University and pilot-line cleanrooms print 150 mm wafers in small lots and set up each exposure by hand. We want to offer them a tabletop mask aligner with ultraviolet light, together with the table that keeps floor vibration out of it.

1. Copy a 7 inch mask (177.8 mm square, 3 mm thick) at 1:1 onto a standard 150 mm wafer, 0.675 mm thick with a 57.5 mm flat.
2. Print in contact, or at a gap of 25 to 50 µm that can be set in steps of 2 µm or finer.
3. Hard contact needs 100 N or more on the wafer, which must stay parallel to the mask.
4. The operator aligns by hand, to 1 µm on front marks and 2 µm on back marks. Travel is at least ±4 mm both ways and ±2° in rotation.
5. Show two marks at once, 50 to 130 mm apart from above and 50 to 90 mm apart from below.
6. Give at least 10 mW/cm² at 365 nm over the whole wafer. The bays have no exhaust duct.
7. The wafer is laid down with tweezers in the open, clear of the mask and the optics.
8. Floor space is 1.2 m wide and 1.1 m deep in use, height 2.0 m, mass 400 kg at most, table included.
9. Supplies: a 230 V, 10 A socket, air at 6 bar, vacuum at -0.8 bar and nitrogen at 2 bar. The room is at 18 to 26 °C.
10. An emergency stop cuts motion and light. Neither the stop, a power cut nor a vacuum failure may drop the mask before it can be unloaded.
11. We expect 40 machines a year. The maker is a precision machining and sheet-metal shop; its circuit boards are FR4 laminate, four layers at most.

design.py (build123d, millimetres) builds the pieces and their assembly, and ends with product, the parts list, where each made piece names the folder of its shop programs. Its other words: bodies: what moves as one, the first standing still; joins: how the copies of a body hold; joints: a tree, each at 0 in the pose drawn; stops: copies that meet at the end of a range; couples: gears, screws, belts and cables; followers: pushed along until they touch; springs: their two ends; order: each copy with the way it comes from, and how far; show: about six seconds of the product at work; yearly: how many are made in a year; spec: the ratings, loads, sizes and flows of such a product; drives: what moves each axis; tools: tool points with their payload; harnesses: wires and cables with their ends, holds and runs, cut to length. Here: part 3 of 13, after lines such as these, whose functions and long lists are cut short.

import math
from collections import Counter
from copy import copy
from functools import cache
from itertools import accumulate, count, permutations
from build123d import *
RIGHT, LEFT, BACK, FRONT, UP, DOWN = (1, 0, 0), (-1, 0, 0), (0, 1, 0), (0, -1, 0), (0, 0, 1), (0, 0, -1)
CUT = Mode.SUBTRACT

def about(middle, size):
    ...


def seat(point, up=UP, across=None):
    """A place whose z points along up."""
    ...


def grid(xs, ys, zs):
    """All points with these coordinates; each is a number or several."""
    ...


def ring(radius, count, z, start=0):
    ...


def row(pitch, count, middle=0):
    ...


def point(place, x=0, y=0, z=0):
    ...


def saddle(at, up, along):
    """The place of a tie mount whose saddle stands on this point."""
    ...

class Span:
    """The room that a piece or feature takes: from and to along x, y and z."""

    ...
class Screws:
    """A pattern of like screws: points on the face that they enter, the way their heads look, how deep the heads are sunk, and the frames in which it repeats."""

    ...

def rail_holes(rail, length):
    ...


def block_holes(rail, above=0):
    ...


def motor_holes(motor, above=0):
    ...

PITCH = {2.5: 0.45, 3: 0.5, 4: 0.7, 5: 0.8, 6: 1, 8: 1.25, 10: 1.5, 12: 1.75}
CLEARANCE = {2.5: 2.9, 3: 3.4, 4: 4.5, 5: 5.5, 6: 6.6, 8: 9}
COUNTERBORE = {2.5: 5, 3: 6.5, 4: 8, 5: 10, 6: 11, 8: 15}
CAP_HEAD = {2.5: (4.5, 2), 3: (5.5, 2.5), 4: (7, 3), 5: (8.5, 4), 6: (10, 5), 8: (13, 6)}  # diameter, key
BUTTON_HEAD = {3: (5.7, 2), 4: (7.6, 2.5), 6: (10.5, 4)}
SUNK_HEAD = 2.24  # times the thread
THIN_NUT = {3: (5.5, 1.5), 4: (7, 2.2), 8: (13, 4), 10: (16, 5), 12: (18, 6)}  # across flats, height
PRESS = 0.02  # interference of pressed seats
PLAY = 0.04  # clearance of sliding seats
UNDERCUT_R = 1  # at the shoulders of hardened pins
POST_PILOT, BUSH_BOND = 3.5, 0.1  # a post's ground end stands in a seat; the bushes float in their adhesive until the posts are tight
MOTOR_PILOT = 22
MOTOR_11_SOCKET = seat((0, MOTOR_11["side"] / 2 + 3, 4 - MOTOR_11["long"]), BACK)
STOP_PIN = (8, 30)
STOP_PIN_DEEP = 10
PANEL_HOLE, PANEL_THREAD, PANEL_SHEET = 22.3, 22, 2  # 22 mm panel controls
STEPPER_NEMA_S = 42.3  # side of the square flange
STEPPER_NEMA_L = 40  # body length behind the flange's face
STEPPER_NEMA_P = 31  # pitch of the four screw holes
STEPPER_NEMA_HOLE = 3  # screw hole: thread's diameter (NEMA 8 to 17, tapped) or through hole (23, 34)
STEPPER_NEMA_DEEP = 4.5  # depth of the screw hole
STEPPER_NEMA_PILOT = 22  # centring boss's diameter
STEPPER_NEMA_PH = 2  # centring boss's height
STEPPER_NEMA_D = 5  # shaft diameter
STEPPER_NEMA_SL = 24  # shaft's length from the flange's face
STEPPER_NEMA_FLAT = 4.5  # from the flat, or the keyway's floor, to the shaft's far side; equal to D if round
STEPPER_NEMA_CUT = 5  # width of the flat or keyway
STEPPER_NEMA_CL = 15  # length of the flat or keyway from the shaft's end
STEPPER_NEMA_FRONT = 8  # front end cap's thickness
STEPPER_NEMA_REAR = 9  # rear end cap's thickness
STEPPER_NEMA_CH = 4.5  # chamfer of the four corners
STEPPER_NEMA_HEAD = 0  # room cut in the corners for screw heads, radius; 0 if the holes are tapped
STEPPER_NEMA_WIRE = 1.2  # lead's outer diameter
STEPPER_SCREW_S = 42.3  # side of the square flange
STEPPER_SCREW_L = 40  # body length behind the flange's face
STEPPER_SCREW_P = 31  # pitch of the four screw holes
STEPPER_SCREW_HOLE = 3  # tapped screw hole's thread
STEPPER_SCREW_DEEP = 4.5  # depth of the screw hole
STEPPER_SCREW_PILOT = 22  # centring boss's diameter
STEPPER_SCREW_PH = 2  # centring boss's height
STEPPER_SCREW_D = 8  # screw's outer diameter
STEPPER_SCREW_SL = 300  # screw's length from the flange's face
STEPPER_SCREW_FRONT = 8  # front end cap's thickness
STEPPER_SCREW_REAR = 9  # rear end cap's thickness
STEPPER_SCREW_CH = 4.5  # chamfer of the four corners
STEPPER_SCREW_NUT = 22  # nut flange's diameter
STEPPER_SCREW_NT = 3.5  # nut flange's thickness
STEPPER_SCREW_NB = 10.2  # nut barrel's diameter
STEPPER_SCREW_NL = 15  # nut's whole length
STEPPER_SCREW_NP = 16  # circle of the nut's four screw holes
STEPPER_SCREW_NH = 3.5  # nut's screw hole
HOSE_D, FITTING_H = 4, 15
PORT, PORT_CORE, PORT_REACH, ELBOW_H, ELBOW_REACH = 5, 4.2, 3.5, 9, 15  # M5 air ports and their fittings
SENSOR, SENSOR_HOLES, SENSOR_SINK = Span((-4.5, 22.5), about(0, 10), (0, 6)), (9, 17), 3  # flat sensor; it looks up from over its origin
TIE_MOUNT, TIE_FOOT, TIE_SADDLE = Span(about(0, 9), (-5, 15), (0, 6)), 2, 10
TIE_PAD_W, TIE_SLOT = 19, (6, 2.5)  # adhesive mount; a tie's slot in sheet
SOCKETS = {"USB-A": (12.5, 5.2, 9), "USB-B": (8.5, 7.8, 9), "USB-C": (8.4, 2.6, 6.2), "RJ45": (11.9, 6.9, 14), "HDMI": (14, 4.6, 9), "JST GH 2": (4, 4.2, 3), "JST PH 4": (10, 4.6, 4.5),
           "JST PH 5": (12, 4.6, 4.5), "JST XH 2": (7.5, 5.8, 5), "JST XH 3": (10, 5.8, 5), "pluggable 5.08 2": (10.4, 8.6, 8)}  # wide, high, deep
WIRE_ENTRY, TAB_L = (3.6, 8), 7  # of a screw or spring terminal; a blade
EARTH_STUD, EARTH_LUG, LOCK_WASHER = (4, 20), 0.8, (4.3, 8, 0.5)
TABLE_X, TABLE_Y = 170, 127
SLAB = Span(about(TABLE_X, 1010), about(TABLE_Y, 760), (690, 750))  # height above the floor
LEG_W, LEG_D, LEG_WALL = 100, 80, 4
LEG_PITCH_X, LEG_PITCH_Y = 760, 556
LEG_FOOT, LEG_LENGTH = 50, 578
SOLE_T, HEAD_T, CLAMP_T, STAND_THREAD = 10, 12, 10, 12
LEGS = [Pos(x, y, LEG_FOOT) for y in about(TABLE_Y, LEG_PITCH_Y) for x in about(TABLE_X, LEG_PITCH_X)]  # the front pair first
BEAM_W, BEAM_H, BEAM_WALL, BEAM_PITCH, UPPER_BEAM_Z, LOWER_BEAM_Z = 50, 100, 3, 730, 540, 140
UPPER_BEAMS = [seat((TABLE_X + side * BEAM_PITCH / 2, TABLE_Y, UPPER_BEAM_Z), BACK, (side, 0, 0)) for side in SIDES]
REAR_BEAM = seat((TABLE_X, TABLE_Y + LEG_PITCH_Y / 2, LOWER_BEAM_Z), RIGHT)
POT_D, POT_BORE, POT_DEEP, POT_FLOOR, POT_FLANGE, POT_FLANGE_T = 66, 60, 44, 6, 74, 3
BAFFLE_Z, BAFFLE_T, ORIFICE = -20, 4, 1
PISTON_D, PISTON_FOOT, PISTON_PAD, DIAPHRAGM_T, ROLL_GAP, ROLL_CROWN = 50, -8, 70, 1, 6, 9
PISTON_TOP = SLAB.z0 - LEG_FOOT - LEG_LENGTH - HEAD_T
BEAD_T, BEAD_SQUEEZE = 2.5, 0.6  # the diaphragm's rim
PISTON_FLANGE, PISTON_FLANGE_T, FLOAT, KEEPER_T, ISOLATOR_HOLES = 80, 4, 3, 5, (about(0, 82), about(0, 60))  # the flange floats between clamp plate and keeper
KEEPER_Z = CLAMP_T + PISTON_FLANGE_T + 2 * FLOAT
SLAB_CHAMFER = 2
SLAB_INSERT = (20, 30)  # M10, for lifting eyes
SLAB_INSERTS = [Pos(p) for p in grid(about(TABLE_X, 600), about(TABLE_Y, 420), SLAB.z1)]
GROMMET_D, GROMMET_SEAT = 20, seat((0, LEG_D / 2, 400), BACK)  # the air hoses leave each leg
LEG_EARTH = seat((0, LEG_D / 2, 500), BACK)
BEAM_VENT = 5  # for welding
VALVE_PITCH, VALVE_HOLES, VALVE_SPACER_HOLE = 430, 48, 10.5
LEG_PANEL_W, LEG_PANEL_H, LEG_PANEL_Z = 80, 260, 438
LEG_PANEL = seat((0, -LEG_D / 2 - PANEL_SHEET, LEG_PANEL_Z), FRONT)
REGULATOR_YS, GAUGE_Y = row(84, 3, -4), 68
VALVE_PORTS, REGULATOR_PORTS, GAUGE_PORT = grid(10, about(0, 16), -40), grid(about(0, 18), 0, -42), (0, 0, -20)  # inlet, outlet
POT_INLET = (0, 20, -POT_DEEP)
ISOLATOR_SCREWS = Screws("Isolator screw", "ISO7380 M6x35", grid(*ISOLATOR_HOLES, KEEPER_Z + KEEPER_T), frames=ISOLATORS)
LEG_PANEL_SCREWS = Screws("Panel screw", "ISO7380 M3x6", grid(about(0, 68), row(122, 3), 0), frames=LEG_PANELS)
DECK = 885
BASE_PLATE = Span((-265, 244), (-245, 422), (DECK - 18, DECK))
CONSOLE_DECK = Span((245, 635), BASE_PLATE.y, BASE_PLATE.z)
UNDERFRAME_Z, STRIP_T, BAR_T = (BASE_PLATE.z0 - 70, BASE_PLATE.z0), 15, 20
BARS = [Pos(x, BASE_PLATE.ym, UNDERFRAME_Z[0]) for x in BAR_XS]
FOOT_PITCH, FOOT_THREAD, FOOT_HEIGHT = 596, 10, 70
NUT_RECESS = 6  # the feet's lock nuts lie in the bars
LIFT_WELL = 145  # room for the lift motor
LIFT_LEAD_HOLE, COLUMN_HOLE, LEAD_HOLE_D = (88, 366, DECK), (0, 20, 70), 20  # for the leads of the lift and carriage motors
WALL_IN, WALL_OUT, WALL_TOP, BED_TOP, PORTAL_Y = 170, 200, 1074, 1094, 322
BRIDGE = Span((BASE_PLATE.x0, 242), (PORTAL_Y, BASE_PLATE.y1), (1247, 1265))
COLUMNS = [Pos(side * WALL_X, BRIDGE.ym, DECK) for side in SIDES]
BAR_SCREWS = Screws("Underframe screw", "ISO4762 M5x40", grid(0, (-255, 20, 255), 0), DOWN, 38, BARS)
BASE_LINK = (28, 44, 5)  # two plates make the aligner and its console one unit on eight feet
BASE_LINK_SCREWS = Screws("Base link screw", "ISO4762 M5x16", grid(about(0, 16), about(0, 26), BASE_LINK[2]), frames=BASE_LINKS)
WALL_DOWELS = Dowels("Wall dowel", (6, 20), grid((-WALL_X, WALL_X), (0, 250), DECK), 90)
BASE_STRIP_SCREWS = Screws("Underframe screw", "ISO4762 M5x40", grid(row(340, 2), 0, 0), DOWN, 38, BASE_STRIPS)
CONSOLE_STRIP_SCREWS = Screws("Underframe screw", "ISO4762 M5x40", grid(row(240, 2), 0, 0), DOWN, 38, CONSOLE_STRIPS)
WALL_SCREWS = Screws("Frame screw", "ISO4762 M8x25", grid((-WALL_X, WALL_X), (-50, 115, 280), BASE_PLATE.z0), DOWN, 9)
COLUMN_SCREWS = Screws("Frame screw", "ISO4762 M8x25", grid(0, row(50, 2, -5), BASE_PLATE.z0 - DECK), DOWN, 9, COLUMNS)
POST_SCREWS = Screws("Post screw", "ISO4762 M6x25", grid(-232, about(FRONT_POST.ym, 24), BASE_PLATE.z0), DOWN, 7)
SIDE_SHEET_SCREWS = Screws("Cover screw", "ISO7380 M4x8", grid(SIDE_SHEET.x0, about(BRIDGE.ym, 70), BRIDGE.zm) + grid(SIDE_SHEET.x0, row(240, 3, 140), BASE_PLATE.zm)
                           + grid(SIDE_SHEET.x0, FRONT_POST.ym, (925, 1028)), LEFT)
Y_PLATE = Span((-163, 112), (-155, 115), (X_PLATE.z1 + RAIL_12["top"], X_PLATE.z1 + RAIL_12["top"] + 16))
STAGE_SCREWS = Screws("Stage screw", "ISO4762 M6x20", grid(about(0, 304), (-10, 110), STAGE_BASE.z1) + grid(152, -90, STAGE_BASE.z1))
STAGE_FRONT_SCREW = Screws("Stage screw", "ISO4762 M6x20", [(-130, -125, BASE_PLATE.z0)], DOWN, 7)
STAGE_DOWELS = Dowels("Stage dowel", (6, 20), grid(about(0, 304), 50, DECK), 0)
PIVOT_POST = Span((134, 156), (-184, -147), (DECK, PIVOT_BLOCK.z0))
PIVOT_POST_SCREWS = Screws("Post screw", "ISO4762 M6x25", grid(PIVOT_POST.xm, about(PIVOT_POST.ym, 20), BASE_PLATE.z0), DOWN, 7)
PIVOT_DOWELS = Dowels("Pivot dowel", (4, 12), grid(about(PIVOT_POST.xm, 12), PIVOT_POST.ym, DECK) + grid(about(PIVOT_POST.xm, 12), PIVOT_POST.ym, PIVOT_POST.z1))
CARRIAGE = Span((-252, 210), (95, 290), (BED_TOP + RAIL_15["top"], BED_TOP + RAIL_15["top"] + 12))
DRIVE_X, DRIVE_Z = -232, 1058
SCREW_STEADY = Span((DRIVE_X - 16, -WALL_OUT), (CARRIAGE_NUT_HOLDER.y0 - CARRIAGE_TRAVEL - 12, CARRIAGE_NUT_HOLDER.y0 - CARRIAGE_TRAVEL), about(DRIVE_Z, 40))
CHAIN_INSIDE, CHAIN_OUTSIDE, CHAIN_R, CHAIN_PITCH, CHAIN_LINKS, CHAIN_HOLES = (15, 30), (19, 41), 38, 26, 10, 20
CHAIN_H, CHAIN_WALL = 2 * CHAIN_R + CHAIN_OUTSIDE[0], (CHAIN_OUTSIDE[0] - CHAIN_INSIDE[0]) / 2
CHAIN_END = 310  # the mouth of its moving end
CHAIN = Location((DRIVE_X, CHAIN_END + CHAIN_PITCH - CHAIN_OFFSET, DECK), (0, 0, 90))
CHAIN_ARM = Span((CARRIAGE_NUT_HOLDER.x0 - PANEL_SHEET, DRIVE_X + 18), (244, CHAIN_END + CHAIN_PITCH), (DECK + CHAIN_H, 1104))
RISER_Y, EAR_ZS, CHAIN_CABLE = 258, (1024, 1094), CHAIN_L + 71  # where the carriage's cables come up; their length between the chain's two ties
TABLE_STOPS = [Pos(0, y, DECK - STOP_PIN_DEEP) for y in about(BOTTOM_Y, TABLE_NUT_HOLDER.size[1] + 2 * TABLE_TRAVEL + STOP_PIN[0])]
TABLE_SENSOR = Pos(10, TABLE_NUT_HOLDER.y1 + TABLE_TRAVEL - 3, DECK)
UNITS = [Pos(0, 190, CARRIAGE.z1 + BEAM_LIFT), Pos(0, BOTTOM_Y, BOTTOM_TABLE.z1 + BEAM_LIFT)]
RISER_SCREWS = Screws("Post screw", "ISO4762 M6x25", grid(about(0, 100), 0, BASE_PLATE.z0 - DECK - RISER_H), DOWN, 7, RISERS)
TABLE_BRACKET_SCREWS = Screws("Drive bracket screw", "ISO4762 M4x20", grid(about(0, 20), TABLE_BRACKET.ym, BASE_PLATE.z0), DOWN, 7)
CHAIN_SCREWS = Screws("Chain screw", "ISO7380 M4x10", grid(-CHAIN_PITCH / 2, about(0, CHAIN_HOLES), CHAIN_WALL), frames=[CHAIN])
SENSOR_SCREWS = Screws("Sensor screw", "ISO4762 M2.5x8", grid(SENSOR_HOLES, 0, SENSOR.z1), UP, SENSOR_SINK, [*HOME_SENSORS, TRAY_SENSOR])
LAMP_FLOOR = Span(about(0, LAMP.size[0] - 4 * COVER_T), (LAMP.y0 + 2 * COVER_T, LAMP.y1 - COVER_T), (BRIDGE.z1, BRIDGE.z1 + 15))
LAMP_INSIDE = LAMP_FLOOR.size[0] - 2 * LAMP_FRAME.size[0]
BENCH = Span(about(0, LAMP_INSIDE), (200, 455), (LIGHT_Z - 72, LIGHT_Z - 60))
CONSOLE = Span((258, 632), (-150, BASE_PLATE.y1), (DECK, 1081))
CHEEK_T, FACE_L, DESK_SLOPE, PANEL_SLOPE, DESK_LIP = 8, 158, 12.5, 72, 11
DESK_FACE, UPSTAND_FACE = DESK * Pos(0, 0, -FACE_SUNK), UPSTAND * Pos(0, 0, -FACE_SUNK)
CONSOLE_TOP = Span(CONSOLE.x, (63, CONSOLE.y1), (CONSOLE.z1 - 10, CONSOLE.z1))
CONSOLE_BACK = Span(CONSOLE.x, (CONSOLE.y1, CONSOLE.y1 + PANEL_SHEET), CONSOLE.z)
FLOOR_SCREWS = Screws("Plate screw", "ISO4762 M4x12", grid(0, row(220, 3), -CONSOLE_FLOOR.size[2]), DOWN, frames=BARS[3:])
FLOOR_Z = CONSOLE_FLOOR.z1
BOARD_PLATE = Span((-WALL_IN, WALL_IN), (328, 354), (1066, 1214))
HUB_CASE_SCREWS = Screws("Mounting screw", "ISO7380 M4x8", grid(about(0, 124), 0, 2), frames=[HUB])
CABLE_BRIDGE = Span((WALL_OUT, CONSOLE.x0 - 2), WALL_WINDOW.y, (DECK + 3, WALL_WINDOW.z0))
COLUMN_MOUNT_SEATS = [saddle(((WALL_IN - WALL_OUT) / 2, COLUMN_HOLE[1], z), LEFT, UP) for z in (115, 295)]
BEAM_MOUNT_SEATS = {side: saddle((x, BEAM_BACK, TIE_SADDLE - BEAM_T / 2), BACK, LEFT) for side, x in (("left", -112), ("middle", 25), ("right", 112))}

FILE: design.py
MOUNTS = {
    "Base plate": {**{f"deck {side}": saddle((x, 143, DECK), UP, RIGHT) for side, x in zip(("left", "middle", "right"), row(100, 3))},
                   "chain foot": saddle(point(CHAIN, -CHAIN_PITCH - 12, -1), UP, BACK), "portal left": saddle((-75, 372, DECK), UP, RIGHT), "portal right": saddle((105, 340, DECK), UP, RIGHT),
                   "table": saddle((55, 320, DECK), UP, BACK), "hub": saddle((-15, 404, DECK), UP, RIGHT),
                   "lift front": saddle((-45, 130, BASE_PLATE.z0), DOWN, BACK), "lift rear": saddle((LIFT_LEAD_HOLE[0], 315, BASE_PLATE.z0), DOWN, BACK)},
    "Left wall": {"left front": saddle((-WALL_OUT, -40, 1005), LEFT, BACK), "left rear": saddle((-WALL_OUT, 105, 1005), LEFT, BACK), "left back": saddle((-WALL_OUT, 250, 1005), LEFT, BACK),
                  "left inside": saddle((-WALL_IN, 275, 925), RIGHT, BACK)},
    "Right wall": {"right front": saddle((WALL_OUT, -60, 935), RIGHT, BACK), "right rear": saddle((WALL_OUT, 100, 935), RIGHT, BACK), "right inside": saddle((WALL_IN, 275, 925), LEFT, FRONT),
                   "brake": saddle((WALL_IN, 140, 990), LEFT, UP), "mask": saddle((WALL_IN, 172, 1010), LEFT, UP)},
    "Column": {"right column": COLUMNS[1] * COLUMN_MOUNT_SEATS[0], "column top": COLUMNS[1] * COLUMN_MOUNT_SEATS[1], "left column": COLUMNS[0] * COLUMN_MOUNT_SEATS[0]},
    "Pivot post": {"post": saddle((PIVOT_POST.x0, PIVOT_POST.ym, 988), LEFT, FRONT)},
    "Screw steady": {"steady": saddle((-241, SCREW_STEADY.y0, SCREW_STEADY.z1 - 6), FRONT, UP)},
    "Y plate": {"stage": saddle((50, 104, Y_PLATE.z1), UP, RIGHT)},
    "Carriage plate": {**{f"{side} camera": saddle((x, CARRIAGE.y1, CARRIAGE.zm + TIE_SADDLE), BACK, LEFT) for side, x in zip(("left", "right"), about(0, 100))},
                       "carriage middle": saddle((-105, 266, CARRIAGE.z1), UP, LEFT), "carriage left": saddle((-212, 262, CARRIAGE.z1), UP, LEFT),
                       "purge": saddle((-246, 150, CARRIAGE.z0), DOWN, FRONT)},
    **{f"{level.title()} beam": {f"{level} {side}": unit * place for side, place in BEAM_MOUNT_SEATS.items()} for level, unit in zip(("top", "bottom"), UNITS)},
    "Lamp floor": {"lamp front": saddle((112, -60, LAMP_FLOOR.z1), UP, BACK), "lamp middle": saddle((112, 150, LAMP_FLOOR.z1), UP, FRONT),
                   "lamp rear": saddle((55, BRIDGE.ym, LAMP_FLOOR.z1), UP, LEFT), "lamp side": saddle((112, 310, LAMP_FLOOR.z1), UP, FRONT)},
    "Lamp frame": {name: saddle((LAMP_INSIDE / 2, 464, z), LEFT, DOWN) for name, z in (("frame low", 1335), ("frame high", 1560))},
    "Optical bench": {"bench": saddle((100, 400, BENCH.z1), UP, BACK)},
}
TIE_MOUNTS = [place for places in MOUNTS.values() for place in places.values()]
TIE_PADS = {
    "Right console cheek": {"cheek front": seat((CONSOLE.x1 - CHEEK_T, 130, 930), LEFT, UP), "cheek rear": seat((CONSOLE.x1 - CHEEK_T, 300, 930), LEFT)},
    "Left console cheek": {"cheek left": seat((CONSOLE.x0 + CHEEK_T, 90, 930), RIGHT, UP), "cheek high": seat((CONSOLE.x0 + CHEEK_T, 220, 985), RIGHT)},
    "Console deck": {"console deck": Pos(385, 358, DECK)},
    "Console floor": {f"floor {name}": seat((605, y, FLOOR_Z), UP, BACK) for name, y in (("front", 100), ("rear", 300))},
    "Desk panel": {"desk right": DESK_FACE * seat((55, 45, -PANEL_SHEET), DOWN), "desk left": DESK_FACE * seat((-85, 90, -PANEL_SHEET), DOWN)},
    "Switch panel": {"panel right": UPSTAND_FACE * seat((40, 77, -PANEL_SHEET), DOWN), "panel left": UPSTAND_FACE * seat((-70, 77, -PANEL_SHEET), DOWN)},
    "Granite slab": {"slab right": seat((500, 480, SLAB.z1), UP, BACK), "slab middle": Pos(250, 440, SLAB.z1), "slab centre": Pos(0, 440, SLAB.z1), "slab left": seat((-150, 480, SLAB.z1), UP, BACK)},
    "Upper beam": {f"{side} beam {end}": seat((point(beam, 9)[0], y, UPPER_BEAM_Z - BEAM_H / 2), DOWN, BACK)
                   for side, beam in zip(("left", "right"), UPPER_BEAMS) for end, y in zip(("front", "middle", "rear"), row(120, 3, TABLE_Y))},
    "Rear leg": {"left leg": LEGS[2] * seat((LEG_W / 2, 0, 330), RIGHT, UP), "right leg": LEGS[3] * seat((LEG_W / 2, -10, 330), RIGHT, UP),
                 **{name: LEGS[2] * seat((-LEG_W / 2, 20, z), LEFT, UP) for name, z in (("leg top", 550), ("outer leg", 330))}},
    "Rear beam": {f"cross beam {side}": Pos(x, point(REAR_BEAM)[1], LOWER_BEAM_Z + BEAM_H / 2) for side, x in zip(("left", "middle", "right"), row(260, 3, TABLE_X))},
}
PAD_PLACES = [place for places in TIE_PADS.values() for place in places.values()]
TIE_SLOTS = {
    "Chain arm": {"chain head": seat((DRIVE_X + 1, CHAIN_END - 10, CHAIN_ARM.z0 - CHAIN_WALL), DOWN, BACK),
                  **{name: seat((CHAIN_ARM.x0, RISER_Y, z), LEFT, UP) for name, z in zip(("riser foot", "riser"), EAR_ZS)}},
    "Board plate": {f"{name} plugs": seat((x, BOARD_PLATE.y1, BOARD_PLATE.z0 + 9), BACK, UP) for name, x in (("carriage", -134), ("bottom", -88), ("top", -4), ("frame", 77), ("supply", 130))},
    "Cable bridge": {f"{name} lane": Pos(236, y, CABLE_BRIDGE.z1) for name, y in zip(("vacuum", "air", "signal", "power"), row(18, 4, CABLE_BRIDGE.ym))},
}
TIE_SLOT_PITCH = 18
EARTH_POINTS = [Pos(222, 285, DECK), LEGS[3] * LEG_EARTH, Pos(560, 368, DECK), Pos(-45, 420, LAMP_FLOOR.z1), seat((585, 230, CONSOLE_TOP.z0), DOWN), UPSTAND_FACE * seat((60, 32, -PANEL_SHEET), DOWN),
                DESK_FACE * seat((160, 128, -PANEL_SHEET), DOWN)]
EARTH_REACHES = (10, 10, 10, 10, 5, 0, 0)  # the last two are welded to the backs of the panels; the cheeks are screwed onto lands of the deck that are masked bare
EARTH_STUDS = [place * Pos(0, 0, EARTH_STUD[1] - reach) for place, reach in zip(EARTH_POINTS, EARTH_REACHES)]
PANEL_EARTH, PANEL_STUD_L = seat((562, CONSOLE_BACK.y0, 985), FRONT), 12
LUG_Z = LOCK_WASHER[2] + THIN_NUT[4][1]  # on each stud: a toothed washer that bites through the coat, nut, lug, toothed washer, nut
EARTH_WASHERS = [place * Pos(0, 0, z) for place in (*EARTH_POINTS, PANEL_EARTH) for z in (0, LUG_Z + EARTH_LUG)]
EARTH_NUTS = [washer * Pos(0, 0, LOCK_WASHER[2]) for washer in EARTH_WASHERS]
MOUNT_SCREWS = Screws("Tie mount screw", "ISO7380 M3x8", [(0, 0, TIE_FOOT)], frames=TIE_MOUNTS)
CABLE_BRIDGE_SCREWS = Screws("Mounting screw", "ISO7380 M4x8", grid(WALL_OUT + PANEL_SHEET, about(CABLE_BRIDGE.ym, 60), DECK + 11), RIGHT)


# ---------------------------------------------------------------- Features
def block(span, radius=0, axis=Axis.Z, mode=Mode.ADD, edge=0):
    """A box, its edges along axis rounded, or all its edges broken."""
    with BuildPart() as box:
        with Locations((span.xm, span.ym, span.zm)):
            Box(*span.size)
        if radius:
            fillet(box.edges().filter_by(axis), radius)
        if edge:
            chamfer(box.edges(), edge)
    add(box.part, mode=mode)


def pad(width, depth, z, radius=0, mode=Mode.ADD):
    """A rectangle about the origin, from one height to another."""
    block(Span(about(0, width), about(0, depth), z), radius, mode=mode)


def rod(d, length, starts=((0, 0, 0),), along=UP, mode=Mode.ADD):
    with Locations(*[seat(start, along) for start in starts]):
        Cylinder(d / 2, length, align=(Align.CENTER, Align.CENTER, Align.MIN), mode=mode)


def bore(d, depth, starts=((0, 0, 0),), along=DOWN):
    rod(d, depth, starts, along, CUT)


def prism(corners, between, axis="z", mode=Mode.ADD):
    """An outline of corners (u, v) or (u, v, radius), drawn along an axis; u and v are the other two, in the order x, y, z."""
    low, high = sorted(between)
    plane = {"x": Plane.YZ.offset(low), "y": Plane.XZ.offset(-high), "z": Plane.XY.offset(low)}[axis]
    with BuildPart() as solid:
        with BuildSketch(plane) as outline:
            with BuildLine():
                Polyline(*[c[:2] for c in corners], close=True)
            make_face()
            for u, v, radius in (c for c in corners if len(c) > 2):
                fillet(outline.vertices().sort_by_distance((u, v, 0))[0], radius)
        extrude(amount=high - low, dir=plane.z_dir)
    add(solid.part, mode=mode)


def turned(profile, mode=Mode.ADD):
    """A profile of (radius, z) or (radius, z, corner radius), revolved about z."""
    with BuildPart() as solid:
        with BuildSketch(Plane.XZ) as section:
            with BuildLine():
                Polyline(*[c[:2] for c in profile], close=True)
            make_face()
            for r, z, radius in (c for c in profile if len(c) > 2):
                fillet(section.vertices().sort_by_distance((r, z, 0))[0], radius)
        revolve(axis=Axis.Z)
    add(solid.part, mode=mode)


def stepped(start, *steps, edge=0.3):
    """A shaft along z from start: each step is (diameter, the z at which it ends); both ends are chamfered."""
    profile, z = [], start
    for d, end in steps:
        profile += [(d / 2, z), (d / 2, end)]
        z = end
    first, last = profile[0][0], profile[-1][0]
    turned([(0, start), (first - edge, start), (first, start + edge), *profile[1:-1], (last, z - edge), (last - edge, z), (0, z)])


def undercut(d, z):
    """A round relief at the end of a ground diameter, its middle at z."""
    with Locations((0, 0, z)):
        Torus(d / 2, UNDERCUT_R, mode=CUT)


def hexagon(across, between, mode=Mode.ADD):
    prism([p[:2] for p in ring(across / math.sqrt(3), 6, 0)], between, mode=mode)


def octagon(width, depth, corner, radius):
    """The corners of a rectangle that is cut back at 45 degrees, from its right side round."""
    quarter = [(width / 2, depth / 2 - corner), (width / 2 - corner, depth / 2)]
    return [(sx * x, sy * y, radius) for sx, sy in ((1, 1), (-1, 1), (-1, -1), (1, -1)) for x, y in quarter[::sx * sy]]


def bent(path, thickness):
    """The section of a bent sheet that lies to the right of path; the inner bend radius is one thickness."""
    points = [Vector(*p) for p in path]
    legs = [(b - a).normalized() for a, b in zip(points, points[1:])]
    near, far = [], []
    for p, before, after in zip(points, [legs[0], *legs], [*legs, legs[-1]]):
        q = p + Vector(before.Y + after.Y, -before.X - after.X) * (thickness / (1 + before.dot(after)))
        turn = before.cross(after).Z
        radii = ((), ()) if abs(turn) < 1e-6 else ((thickness,), (2 * thickness,)) if turn > 0 else ((2 * thickness,), (thickness,))
        near.append((p.X, p.Y, *radii[0]))
        far.append((q.X, q.Y, *radii[1]))
    return near + far[::-1]


def slots(length, width, places, depth, mode=CUT):
    """Round-ended slots along each place's x, from its plane downward."""
    with BuildPart() as slot:
        with BuildSketch():
            SlotOverall(length, width)
        extrude(amount=-depth)
    with Locations(*places):
        add(slot.part, mode=mode)


def drill(*patterns):
    """Clearance holes, with their counterbores or countersinks."""
    for s in patterns:
        r, head = CLEARANCE[s.d] / 2, SUNK_HEAD * s.d / 2
        mouth = [(r, r - head), (head, 0)] if s.kind == "ISO10642" else [(r, 0)]
        if s.sink:
            mouth += [(COUNTERBORE[s.d] / 2, 0), (COUNTERBORE[s.d] / 2, s.sink)]
        with Locations(*s.places()):
            turned([(0, -s.length), (r, -s.length), *mouth, (0, s.sink)], CUT)


def tapped(d, reach, places):
    """Blind tapped holes for a screw that reaches so far: the thread runs 2 pitches further, and the core hole 2 more."""
    pitch = PITCH[d]
    thread, floor, core = -reach - 2 * pitch, -reach - 4 * pitch, round(d - pitch, 1) / 2
    with Locations(*places):
        turned([(0, floor), (core, floor), (core, thread), (d / 2, thread), (d / 2, 0), (0, 0)], CUT)


def tap(*patterns):
    for s in patterns:
        tapped(s.d, s.length, s.places())


def tap_through(*patterns):
    for s in patterns:
        with Locations(*s.places()):
            bore(s.d, s.length + 3 * s.d)


def air_ports(*places):
    tapped(PORT, PORT_REACH, places)


def fine_thread(d, pitch, reach, place):
    """A blind optical thread for a nose that reaches so far."""
    with Locations(place):
        bore(d, reach + 1.5 * pitch)
        bore(round(2 * (d - pitch)) / 2, reach + 3.2 * pitch)


def dowel_seats(*patterns):
    """Reamed under size, in the lower piece."""
    for p in patterns:
        bore(p.size[0] - PRESS, p.size[1] / 2 + 1.5, p.points)


def dowel_holes(*patterns):
    """Holes reamed and slots milled to slip, in the upper piece."""
    for p in patterns:
        d, depth = p.size[0], p.size[1] / 2 + 1.5
        bore(d + PRESS, depth, p.holes, UP)
        if p.slots:
            slots(1.5 * d, d + PRESS, p.slots, depth)


def post_seats(bush, posts):
    bore(bush[0] + PRESS, POST_PILOT, [point(post) for post in posts])


def sensor_seats(*places):
    """A recess that is open toward the sensor's lead, and the two threads through its floor."""
    with Locations(*places):
        block(Span((SENSOR.x0 - 2.5, SENSOR.x1 + 6), about(0, SENSOR.size[1] + 1), SENSOR.z), 3.5, mode=CUT)
    tap_through(SENSOR_SCREWS.within(*places))

def mount_screws(carrier):
    return MOUNT_SCREWS.within(*MOUNTS[carrier].values())


def tie_slots(carrier):
    """A slot on each side of a bundle; neighbours share one."""
    places = [place * Pos(0, y) for place in TIE_SLOTS[carrier].values() for y in about(0, TIE_SLOT_PITCH)]
    slots(*TIE_SLOT, {point(place): place for place in places}.values(), PANEL_SHEET)


def earth_thread(k):
    tapped(EARTH_STUD[0], EARTH_REACHES[k], [EARTH_POINTS[k]])


def sockets(*ports):
    """Each is a kind of plug and the place of its mouth."""
    for kind, place in ports:
        wide, high, deep = SOCKETS[kind]
        with Locations(place):
            pad(wide, high, (-deep, 0), mode=CUT)


def tabs(terminals, depth):
    """Blades of 4.8 x 0.8 on the back of a panel unit."""
    with Locations(*terminals.values()):
        pad(4.8, 0.8, (-depth - TAB_L, -depth))


def placed(piece, places):
    return [place * piece for place in places]


def screws(*patterns):
    return [screw for s in patterns for screw in placed(make_screw(s.kind, s.d, s.length), s.places())]


def dowels(pattern):
    return placed(make_dowel(*pattern.size), pattern.places)


# ---------------------------------------------------------------- Standard parts
@cache
def make_screw(kind, d, length):
    r, tip = d / 2, 0.12 * d
    shank = [(0, -length), (r, -length)]
    with BuildPart() as screw:
        if kind == "ISO4762":
            head, key = CAP_HEAD[d]
            turned([*shank, (r, 0), (head / 2, 0), (head / 2, 0.9 * d), (0.45 * head, d), (0, d)])
            hexagon(key, (0.45 * d, d), CUT)
        elif kind == "ISO7380":
            head, key = BUTTON_HEAD[d]
            turned([*shank, (r, 0), (head / 2, 0), (head / 2, 0.1 * d), (0.38 * head, 0.38 * d), (0.24 * head, 0.55 * d), (0, 0.55 * d)])
            hexagon(key, (0.2 * d, d), CUT)
        elif kind == "ISO10642":
            turned([*shank, (r, r - SUNK_HEAD * r), (SUNK_HEAD * r, 0), (0, 0)])
            hexagon(BUTTON_HEAD[d][1], (-0.44 * d, 0), CUT)
        else:
            turned([(0, -length), (r - tip, -length), (r, tip - length), (r, 0), (0, 0)])
            hexagon(r, (-0.6 * d, 0), CUT)
    return screw.part


def make_thin_nut(d):
    across, high = THIN_NUT[d]
    with BuildPart() as nut:
        hexagon(across, (0, high))
        turned([(d / 2, 0), (across / 2 - 0.2, 0), (across / 2 + high, high / 2), (across / 2 - 0.2, high), (d / 2, high)], Mode.INTERSECT)
    return nut.part


def make_dowel(d, length):
    with BuildPart() as pin:
        stepped(0, (d, length), edge=0.1 * d)
    return pin.part


def make_sleeve(inside, outside, length):
    """A plain tube: spacers, and coil springs at their fitted length."""
    with BuildPart() as tube:
        rod(outside, length)
        bore(inside, length, along=UP)
    return tube.part


def make_standoff(length):
    """Hexagon standoff M4, male below and female above."""
    with BuildPart() as post:
        hexagon(8, (0, length))
        rod(4, 8, along=DOWN)
        bore(4, 12, [(0, 0, length)])
    return post.part


def make_inner_ring(d, outside, width):
    return make_sleeve(d, d + 0.32 * (outside - d), width)


def make_outer_ring(d, outside, width):
    shield, rim = (d + 0.32 * (outside - d)) / 2 + 0.05, (outside - 0.32 * (outside - d)) / 2
    with BuildPart() as race:
        turned([(rim, 0), (outside / 2, 0), (outside / 2, width), (rim, width), (rim, width - 0.3), (shield, width - 0.3), (shield, 0.3), (rim, 0.3)])
    return race.part


def make_ball_bush(d, outside, length, play=PLAY):
    with BuildPart() as bush:
        stepped(0, (outside - 0.03, length), edge=0.5)
        bore(d + play, length, along=UP)
    return bush.part


def rail_section(rail, play=0):
    w, n, h = rail["width"] / 2 + play, rail["waist"] / 2 + play, rail["high"]
    half = [(w, 0), (w, 0.45 * h), (n, 0.58 * h), (n, 0.68 * h), (w, 0.8 * h), (w, 0.95 * h + play), (w - 0.05 * h, h + play)]
    return half + [(-y, z) for y, z in half[::-1]]


def make_rail(rail, length):
    with BuildPart() as bar:
        prism(rail_section(rail), about(0, length), "x")
        with Locations(*rail_holes(rail, length)):
            CounterBoreHole(rail["hole"] / 2, rail["head"] / 2, rail["sink"])
    return bar.part


def make_rail_block(rail):
    length, width = rail["block"]
    with BuildPart() as runner:
        pad(rail["steel"], width, (rail["gap"], rail["top"]))
        pad(length, width - 1, (rail["gap"], rail["top"] - 0.6))  # end caps with wipers
        prism(rail_section(rail, 0.15), about(0, length), "x", CUT)
        bore(rail["thread"], rail["deep"], block_holes(rail))
    return runner.part


def make_motor(motor):
    side, length = motor["side"], motor["long"]
    with BuildPart() as case:
        pad(side, side, (-8, 0))
        pad(side, side, (-length, 8 - length))
        chamfer(case.edges().filter_by(Axis.Z), 0.07 * side)
        pad(side - 0.6, side - 0.6, (8 - length, -8), 0.2 * side)
        rod(MOTOR_PILOT, 2)
        bore(motor["shaft"] + 0.1, 12, [(0, 0, 2)])
        bore(motor["thread"], motor["deep"], motor_holes(motor))
        with Locations(MOTOR_11_SOCKET):
            pad(12, 6.5, (-4, 0))
        sockets(("JST PH 4", MOTOR_11_SOCKET))
    return case.part


def make_lead_screw(lead):
    with BuildPart() as screw:
        stepped(-9.9, (lead["d"], lead["long"]), edge=0.5)
    return screw.part


def make_lead_nut(lead):
    """Its flange seats on z = 0 and its barrel points along +z."""
    (flange, thick), (barrel, length) = lead["flange"], lead["barrel"]
    with BuildPart() as nut:
        stepped(-thick, (flange, 0), (barrel, length))
        bore(lead["d"], thick + length, [(0, 0, length)])
        bore(lead["hole"], thick, grid(about(0, lead["holes"]), 0, 0))
    return nut.part


def stepper_nema_helper(top, tall):
    """A length of the body behind the flange, with room for the screw heads."""
    with BuildPart() as block:
        with Locations((0, 0, top - tall / 2)):
            Box(STEPPER_NEMA_S, STEPPER_NEMA_S, tall)
        chamfer(block.edges().filter_by(Axis.Z), STEPPER_NEMA_CH)
        if STEPPER_NEMA_HEAD:
            for a in (45, 135, 225, 315):
                with Locations(Location((0, 0, 0), (0, 0, a)) * Location((STEPPER_NEMA_P * 0.7071, 0, top - tall / 2))):
                    Cylinder(STEPPER_NEMA_HEAD, tall, mode=Mode.SUBTRACT)
                    Box(STEPPER_NEMA_S, 2 * STEPPER_NEMA_HEAD, tall, align=(Align.MIN, Align.CENTER, Align.CENTER), mode=Mode.SUBTRACT)
    return block.part


def make_stepper_nema_caps():
    with BuildPart() as caps:
        with Locations((0, 0, -STEPPER_NEMA_FRONT / 2)):
            Box(STEPPER_NEMA_S, STEPPER_NEMA_S, STEPPER_NEMA_FRONT)
        chamfer(caps.edges().filter_by(Axis.Z), STEPPER_NEMA_CH)
        with Locations((0, 0, STEPPER_NEMA_PH / 2)):
            Cylinder(STEPPER_NEMA_PILOT / 2, STEPPER_NEMA_PH)
        with Locations((0, 0, STEPPER_NEMA_PH)):
            Hole(STEPPER_NEMA_D / 2 + 0.1, STEPPER_NEMA_PH + STEPPER_NEMA_FRONT - 1)
            CounterBoreHole(STEPPER_NEMA_D / 2 + 0.1, STEPPER_NEMA_D * 0.9, 0.6, STEPPER_NEMA_PH + 1)  # shallow recess in front of the bearing
        with Locations(*[(x, y, 0) for x in (-STEPPER_NEMA_P / 2, STEPPER_NEMA_P / 2) for y in (-STEPPER_NEMA_P / 2, STEPPER_NEMA_P / 2)]):
            Hole(STEPPER_NEMA_HOLE / 2, STEPPER_NEMA_DEEP)
        add(stepper_nema_helper(STEPPER_NEMA_REAR - STEPPER_NEMA_L, STEPPER_NEMA_REAR))
        with Locations((0, -STEPPER_NEMA_S / 2, STEPPER_NEMA_REAR * 0.6 - STEPPER_NEMA_L)):
            Box(4 * STEPPER_NEMA_WIRE + 1.5, 4, STEPPER_NEMA_WIRE + 1.5, mode=Mode.SUBTRACT)  # where the leads come out
        if not STEPPER_NEMA_HEAD:
            with Locations(*[(x, y, -STEPPER_NEMA_L + 0.6) for x in (-STEPPER_NEMA_P / 2, STEPPER_NEMA_P / 2) for y in (-STEPPER_NEMA_P / 2, STEPPER_NEMA_P / 2)]):
                Cylinder((STEPPER_NEMA_S - STEPPER_NEMA_P) / 4, 1.2, mode=Mode.SUBTRACT)  # the case screws' heads lie in these
    return caps.part


def make_stepper_nema_stator():
    return stepper_nema_helper(-STEPPER_NEMA_FRONT, STEPPER_NEMA_L - STEPPER_NEMA_FRONT - STEPPER_NEMA_REAR)


def make_stepper_nema_shaft():
    low = 1.2 - STEPPER_NEMA_FRONT
    with BuildPart() as shaft:
        with Locations((0, 0, (STEPPER_NEMA_SL + low) / 2)):
            Cylinder(STEPPER_NEMA_D / 2, STEPPER_NEMA_SL - low)
        chamfer(shaft.edges().group_by(Axis.Z)[-1], 0.06 * STEPPER_NEMA_D)
        if STEPPER_NEMA_FLAT < STEPPER_NEMA_D:
            with Locations((0, STEPPER_NEMA_FLAT - STEPPER_NEMA_D / 2, STEPPER_NEMA_SL - STEPPER_NEMA_CL / 2)):
                Box(STEPPER_NEMA_CUT, STEPPER_NEMA_D, STEPPER_NEMA_CL, align=(Align.CENTER, Align.MIN, Align.CENTER), mode=Mode.SUBTRACT)
    return shaft.part


def make_stepper_nema_leads():
    with BuildPart() as leads:  # the first 12 mm of about 300
        with Locations(*[Location((k * STEPPER_NEMA_WIRE * 1.05, -STEPPER_NEMA_S / 2 - 5, STEPPER_NEMA_REAR * 0.6 - STEPPER_NEMA_L), (90, 0, 0)) for k in (-1.5, -0.5, 0.5, 1.5)]):
            Cylinder(STEPPER_NEMA_WIRE / 2, 14)
    return leads.part


def make_stepper_screw_caps():
    with BuildPart() as caps:
        with Locations((0, 0, -STEPPER_SCREW_FRONT / 2)):
            Box(STEPPER_SCREW_S, STEPPER_SCREW_S, STEPPER_SCREW_FRONT)
        with Locations((0, 0, STEPPER_SCREW_REAR / 2 - STEPPER_SCREW_L)):
            Box(STEPPER_SCREW_S, STEPPER_SCREW_S, STEPPER_SCREW_REAR)
        chamfer(caps.edges().filter_by(Axis.Z), STEPPER_SCREW_CH)
        with Locations((0, 0, STEPPER_SCREW_PH / 2)):
            Cylinder(STEPPER_SCREW_PILOT / 2, STEPPER_SCREW_PH)
        with Locations((0, 0, STEPPER_SCREW_PH)):
            Hole(STEPPER_SCREW_D / 2 + 0.1, STEPPER_SCREW_PH + STEPPER_SCREW_FRONT - 1)
        with Locations(*[(x, y, 0) for x in (-STEPPER_SCREW_P / 2, STEPPER_SCREW_P / 2) for y in (-STEPPER_SCREW_P / 2, STEPPER_SCREW_P / 2)]):
            Hole(STEPPER_SCREW_HOLE / 2, STEPPER_SCREW_DEEP)
        with Locations(*[(x, y, -STEPPER_SCREW_L + 0.6) for x in (-STEPPER_SCREW_P / 2, STEPPER_SCREW_P / 2) for y in (-STEPPER_SCREW_P / 2, STEPPER_SCREW_P / 2)]):
            Cylinder((STEPPER_SCREW_S - STEPPER_SCREW_P) / 4, 1.2, mode=Mode.SUBTRACT)  # the case screws' heads lie in these
        with Locations((0, -STEPPER_SCREW_S / 2, STEPPER_SCREW_REAR * 0.6 - STEPPER_SCREW_L)):
            Box(16, 12, 5, mode=Mode.SUBTRACT)  # socket for the leads' plug
        with Locations(*[Location((2 * k - 5, -STEPPER_SCREW_S / 2 + 3.5, STEPPER_SCREW_REAR * 0.6 - STEPPER_SCREW_L), (90, 0, 0)) for k in range(6)]):
            Cylinder(0.3, 5.5)  # its six pins
    return caps.part


def make_stepper_screw_stator():
    with BuildPart() as stator:
        with Locations((0, 0, (STEPPER_SCREW_REAR - STEPPER_SCREW_L - STEPPER_SCREW_FRONT) / 2)):
            Box(STEPPER_SCREW_S, STEPPER_SCREW_S, STEPPER_SCREW_L - STEPPER_SCREW_FRONT - STEPPER_SCREW_REAR)
        chamfer(stator.edges().filter_by(Axis.Z), STEPPER_SCREW_CH)
    return stator.part


def make_stepper_screw_screw():
    low = 1.2 - STEPPER_SCREW_FRONT
    with BuildPart() as screw:
        with Locations((0, 0, (STEPPER_SCREW_SL + low) / 2)):
            Cylinder(STEPPER_SCREW_D / 2, STEPPER_SCREW_SL - low)
        chamfer(screw.edges().group_by(Axis.Z)[-1], 0.8)
    return screw.part


def make_stepper_screw_nut():
    mid = (STEPPER_SCREW_SL + STEPPER_SCREW_PH) / 2
    with BuildPart() as nut:
        with Locations((0, 0, mid)):
            Cylinder(STEPPER_SCREW_NB / 2, STEPPER_SCREW_NL)
        with Locations((0, 0, mid + STEPPER_SCREW_NL / 2 - 1.5 - STEPPER_SCREW_NT / 2)):
            Cylinder(STEPPER_SCREW_NUT / 2, STEPPER_SCREW_NT)
            with PolarLocations(STEPPER_SCREW_NP / 2, 4):
                Cylinder(STEPPER_SCREW_NH / 2, STEPPER_SCREW_NT, mode=Mode.SUBTRACT)
        with Locations((0, 0, mid)):
            Cylinder(STEPPER_SCREW_D / 2 + 0.05, STEPPER_SCREW_NL, mode=Mode.SUBTRACT)
    return nut.part


@cache
def make_tube_fitting(thread=PORT, reach=PORT_REACH):
    with BuildPart() as fitting:
        hexagon(8, (0, 5))
        stepped(-reach, (thread, 0), (7.8, FITTING_H - 3), (6, FITTING_H - 2), (8.5, FITTING_H))
        bore(HOSE_D, 11, [(0, 0, FITTING_H)])
        bore(min(2, thread / 2), 22, [(0, 0, FITTING_H)])
    return fitting.part


@cache
def make_branch_fitting(*outlets):
    """An elbow with one outlet, a tee with two."""
    with BuildPart() as fitting:
        hexagon(8, (0, 3))
        stepped(-PORT_REACH, (PORT, 0), (7, ELBOW_H))
        block(Span(about(0, 9), about(0, 9), about(ELBOW_H, 9)), 1)
        with Locations(*[seat((0, 0, ELBOW_H), outlet) for outlet in outlets]):
            stepped(3, (7.8, ELBOW_REACH - 3), (6, ELBOW_REACH - 2), (8.5, ELBOW_REACH))
            bore(HOSE_D, 11, [(0, 0, ELBOW_REACH)])
            bore(2.5, ELBOW_REACH + 2, [(0, 0, ELBOW_REACH)])
        bore(2, ELBOW_H + PORT_REACH, [(0, 0, ELBOW_H)])
    return fitting.part


def make_elbow():
    return make_branch_fitting(RIGHT)


def make_tee():
    return make_branch_fitting(RIGHT, LEFT)


def make_o_ring(inside, cord):
    with BuildPart() as seal:
        Torus((inside + cord) / 2, cord / 2)
    return seal.part


@cache
def make_flat_sensor():
    with BuildPart() as sensor:
        block(SENSOR, 1)
        rod(3.5, 4, [(SENSOR.x1, 0, SENSOR.zm)], RIGHT)  # the sleeve of its lead
        with Locations(*grid(SENSOR_HOLES, 0, SENSOR.z1)):
            CounterBoreHole(CLEARANCE[2.5] / 2, COUNTERBORE[2.5] / 2, SENSOR_SINK)
    return sensor.part


def make_tie_mount():
    m = TIE_MOUNT
    with BuildPart() as mount:
        prism([(m.y0, 0), (m.y1, 0), (m.y1, m.z1, 1), (5, m.z1, 1), (5, TIE_FOOT), (m.y0, TIE_FOOT)], m.x, "x")
        block(Span(about(0, 5.2), m.y, (TIE_FOOT, TIE_FOOT + 2.2)), mode=CUT)
        drill(MOUNT_SCREWS.within())
    return mount.part


def make_tie_pad():
    with BuildPart() as mount:
        pad(TIE_PAD_W, TIE_PAD_W, (0, TIE_FOOT), 1.5)
        pad(TIE_MOUNT.size[0], TIE_SADDLE, TIE_MOUNT.z, 1)
        pad(5.2, TIE_PAD_W, (TIE_FOOT, TIE_FOOT + 2.2), mode=CUT)
    return mount.part


def make_earth_stud(length=EARTH_STUD[1]):
    with BuildPart() as stud:
        stepped(-length, (EARTH_STUD[0], 0), edge=0.45)
    return stud.part


# ---------------------------------------------------------------- Isolation table
def box_tube(width, depth, wall, between):
    pad(width, depth, between, 2 * wall)
    pad(width - 2 * wall, depth - 2 * wall, between, wall, CUT)


def make_granite_slab():
    with BuildPart(SLAB.datum) as slab:
        block(SLAB)
        chamfer(slab.edges().group_by(Axis.Z)[-1], SLAB_CHAMFER)
        bore(SLAB_INSERT[0] + 0.4, SLAB_INSERT[1], [point(insert) for insert in SLAB_INSERTS])
    return slab.part


def make_slab_insert():
    d, length = SLAB_INSERT
    with BuildPart() as insert:
        stepped(-length, (d, -22), (d - 2, -19), (d, -12), (d - 2, -9), (d, 0))
        bore(10, length - 6)
    return insert.part


def make_leg_grommet():
    with BuildPart() as grommet:
        stepped(-LEG_WALL - 2, (GROMMET_D + 3, -LEG_WALL), (GROMMET_D, 0), (GROMMET_D + 6, 2.5), edge=1)
        bore(GROMMET_D - 5, 10, [(0, 0, 2.5)])
    return grommet.part


def leg_tube():
    box_tube(LEG_W, LEG_D, LEG_WALL, (0, LEG_LENGTH))
    bore(GROMMET_D, LEG_WALL, [point(GROMMET_SEAT)], FRONT)


def make_rear_leg():
    with BuildPart() as leg:
        leg_tube()
        bore(EARTH_STUD[0], LEG_WALL, [point(LEG_EARTH)], FRONT)
    return leg.part


def make_front_leg():
    with BuildPart() as leg:
        leg_tube()
        with Locations(LEG_PANEL):
            pad(56, LEG_PANEL_H - 30, (-10, 0), 6, CUT)
        tap_through(LEG_PANEL_SCREWS.within(LEG_PANEL))
    return leg.part


def make_stand_beam(length):
    with BuildPart() as beam:
        box_tube(BEAM_W, BEAM_H, BEAM_WALL, about(0, length))
        bore(BEAM_VENT, BEAM_WALL, [(0, BEAM_H / 2, 0)], FRONT)
    return beam.part


def make_lower_beam():
    return make_stand_beam(LEG_PITCH_Y - LEG_D)


def make_rear_beam():
    return make_stand_beam(LEG_PITCH_X - LEG_W)


def make_upper_beam():
    with BuildPart() as beam:
        box_tube(BEAM_W, BEAM_H, BEAM_WALL, about(0, LEG_PITCH_Y - LEG_D))
        holes = grid(BEAM_W / 2, about(0, VALVE_HOLES), about(0, VALVE_PITCH))
        bore(CLEARANCE[6], BEAM_W, holes, LEFT)
        bore(VALVE_SPACER_HOLE, BEAM_WALL, holes, LEFT)
    return beam.part


def make_sole_plate():
    with BuildPart() as plate:
        pad(LEG_W, LEG_D, (0, SOLE_T), 2 * LEG_WALL)
        bore(STAND_THREAD, SOLE_T, along=UP)
    return plate.part


def make_head_plate():
    with BuildPart() as plate:
        pad(LEG_W, LEG_D, (-HEAD_T, 0), 2 * LEG_WALL)
        bore(POT_D + 1, HEAD_T)
        tap_through(ISOLATOR_SCREWS.within())
    return plate.part


def make_isolator_pot():
    outer, inner, floor = POT_D / 2, POT_BORE / 2, POT_FLOOR - POT_DEEP
    with BuildPart() as pot:
        turned([(0, -POT_DEEP), (outer, -POT_DEEP), (outer, 0), (POT_FLANGE / 2, 0), (POT_FLANGE / 2, POT_FLANGE_T), (inner + 0.5, POT_FLANGE_T), (inner, POT_FLANGE_T - 0.5),
                (inner, BAFFLE_Z), (inner - 1, BAFFLE_Z), (inner - 1, floor), (0, floor)])
        bore(PORT, POT_FLOOR, [POT_INLET], UP)
    return pot.part


def make_isolator_baffle():
    with BuildPart() as baffle:
        stepped(BAFFLE_Z, (POT_BORE + 2 * PRESS, BAFFLE_Z + BAFFLE_T))
        bore(ORIFICE, POT_DEEP)
    return baffle.part


def make_isolator_diaphragm():
    """It lies under the piston, rolls up in the gap round it and is clamped on the pot's flange."""
    t, inner, outer, crown, rim = DIAPHRAGM_T, PISTON_D / 2, PISTON_D / 2 + ROLL_GAP, ROLL_CROWN, POT_FLANGE_T
    bead = outer + 2
    with BuildPart() as diaphragm:
        turned([(0, PISTON_FOOT), (inner, PISTON_FOOT), (inner, crown, 2.9), (outer, crown, 2.9), (outer, rim + t), (bead, rim + t), (bead + 0.5, rim + BEAD_T),
                (bead + 3, rim + BEAD_T), (bead + 3.5, rim),
                (outer - t, rim), (outer - t, crown - t, 1.9), (inner + t, crown - t, 1.9), (inner + t, PISTON_FOOT - t), (0, PISTON_FOOT - t)])
    return diaphragm.part


def make_isolator_clamp():
    with BuildPart() as plate:
        pad(LEG_W + 4, LEG_D + 4, (0, CLAMP_T), 4)
        bore(PISTON_D + 2 * ROLL_GAP, CLAMP_T, along=UP)
        bore(POT_FLANGE + 0.5, POT_FLANGE_T + BEAD_T - BEAD_SQUEEZE, along=UP)
        drill(ISOLATOR_SCREWS.within())
    return plate.part


def make_isolator_piston():
    with BuildPart() as piston:
        stepped(PISTON_FOOT, (PISTON_D, CLAMP_T + FLOAT), (PISTON_FLANGE, KEEPER_Z - FLOAT), (PISTON_PAD, PISTON_TOP), edge=1)  # without air its flange sits on the clamp plate
    return piston.part


def make_isolator_keeper():
    """It stops the piston's rise, should a levelling valve stick."""
    with BuildPart() as plate:
        pad(LEG_W + 4, LEG_D + 4, (KEEPER_Z, KEEPER_Z + KEEPER_T), 4)
        rod(12, KEEPER_Z - CLAMP_T, grid(*ISOLATOR_HOLES, CLAMP_T))
        bore(PISTON_PAD + 3, KEEPER_T, [(0, 0, KEEPER_Z)], UP)
        drill(ISOLATOR_SCREWS.within())
    return plate.part


def make_stand_foot():
    with BuildPart() as foot:
        turned([(0, 0), (30, 0), (30, 5), (11, 19), (6, 21), (6, 78), (0, 78)])
        hexagon(17, (21, 28))
    return foot.part


def make_levelling_valve():
    """Its feeler reaches up to the slab."""
    top = SLAB.z0 - UPPER_BEAMS[0].position.Z
    with BuildPart() as valve:
        block(Span((0, 20), about(0, 30), about(0, 80)), 2)
        with Locations((10, 0)):
            stepped(39, (8, top - 20), (14, top))
        bore(6, 13, grid(0, 0, about(0, VALVE_HOLES)), RIGHT)
        bore(PORT, 6, VALVE_PORTS, UP)
    return valve.part


def make_leg_panel(holes):
    with BuildPart() as panel:
        pad(LEG_PANEL_W, LEG_PANEL_H, (-PANEL_SHEET, 0), 8)
        bore(PANEL_HOLE, PANEL_SHEET, grid(0, holes, 0))
        drill(LEG_PANEL_SCREWS.within())
    return panel.part


def make_gauge_panel():
    return make_leg_panel(GAUGE_Y)


def make_regulator_panel():
    return make_leg_panel(REGULATOR_YS)


def make_regulator():
    with BuildPart() as body:
        pad(36, 36, (-42, -PANEL_SHEET), 5)
        rod(PANEL_THREAD, 12, [(0, 0, -PANEL_SHEET)])
        bore(PORT, 6, REGULATOR_PORTS, UP)
    return body.part


def make_regulator_knob():
    with BuildPart() as knob:
        stepped(0, (31, 6), (25, 12), (28, 31), edge=1.5)
        bore(3, 17, ring(14.8, 12, 31))
        bore(PANEL_THREAD, 11, along=UP)
    return knob.part


def make_table_gauge():
    with BuildPart() as gauge:
        stepped(-20, (PANEL_THREAD, 0), (42, 14), edge=1)
        bore(37, 1.5, [(0, 0, 14)])
        bore(PORT, 6, [GAUGE_PORT], UP)
    return gauge.part


def make_panel_nut():
    with BuildPart() as nut:
        hexagon(26, (-PANEL_SHEET - 5, -PANEL_SHEET))
        bore(PANEL_THREAD, 10)
    return nut.part


# ---------------------------------------------------------------- Bases and frame
def make_base_plate():
    with BuildPart(BASE_PLATE.datum) as plate:
        block(BASE_PLATE)
        bore(LIFT_WELL, BASE_PLATE.size[2], [(0, 0, DECK)])
        bore(LEAD_HOLE_D, BASE_PLATE.size[2], [LIFT_LEAD_HOLE])
        bore(STOP_PIN[0] - PRESS, STOP_PIN_DEEP + 1.5, [point(pin, z=STOP_PIN_DEEP) for pin in TABLE_STOPS])
        dowel_seats(WALL_DOWELS, STAGE_DOWELS, PIVOT_DOWELS)
        earth_thread(0)
        drill(WALL_SCREWS, COLUMN_SCREWS, POST_SCREWS, PIVOT_POST_SCREWS, TABLE_BRACKET_SCREWS, RISER_SCREWS, STAGE_FRONT_SCREW)
        tap(BAR_SCREWS.within(*BARS[:3]), BASE_STRIP_SCREWS, SIDE_SHEET_SCREWS, STAGE_SCREWS, CHAIN_SCREWS, SENSOR_SCREWS.within(TABLE_SENSOR), HUB_CASE_SCREWS, mount_screws("Base plate"))
        tap(BASE_LINK_SCREWS)
    return plate.part


def make_base_link():
    with BuildPart() as plate:
        pad(*BASE_LINK[:2], (0, BASE_LINK[2]), 3)
        drill(BASE_LINK_SCREWS.within())
    return plate.part


def make_strip(length, pattern):
    with BuildPart() as strip:
        pad(length, STRIP_T, (0, UNDERFRAME_Z[1] - UNDERFRAME_Z[0]), 1.5)
        drill(pattern.within())
    return strip.part


def make_base_strip():
    return make_strip(BASE_PLATE.size[0], BASE_STRIP_SCREWS)


def make_console_strip():
    return make_strip(CONSOLE_DECK.size[0], CONSOLE_STRIP_SCREWS)


def make_underframe_bar():
    with BuildPart() as bar:
        pad(BAR_T, BASE_PLATE.size[1] - 2 * STRIP_T - 0.4, (0, UNDERFRAME_Z[1] - UNDERFRAME_Z[0]))
        drill(BAR_SCREWS.within())
        tapped(FOOT_THREAD, 28, [seat((0, y, 0), DOWN) for y in about(0, FOOT_PITCH)])
        for y in about(0, FOOT_PITCH):
            block(Span(about(0, BAR_T), about(y, 36), (-NUT_RECESS, NUT_RECESS)), 5.5, Axis.X, CUT)
        tap(FLOOR_SCREWS.within())
    return bar.part


def make_base_foot():
    with BuildPart() as stud:
        stepped(4, (FOOT_THREAD, 11), (26, 13), (FOOT_THREAD, FOOT_HEIGHT), edge=1)
    return stud.part


def make_base_foot_pad():
    with BuildPart() as disc:
        stepped(0, (30, 11), edge=1)
        bore(FOOT_THREAD, 7, [(0, 0, 11)])
    return disc.part
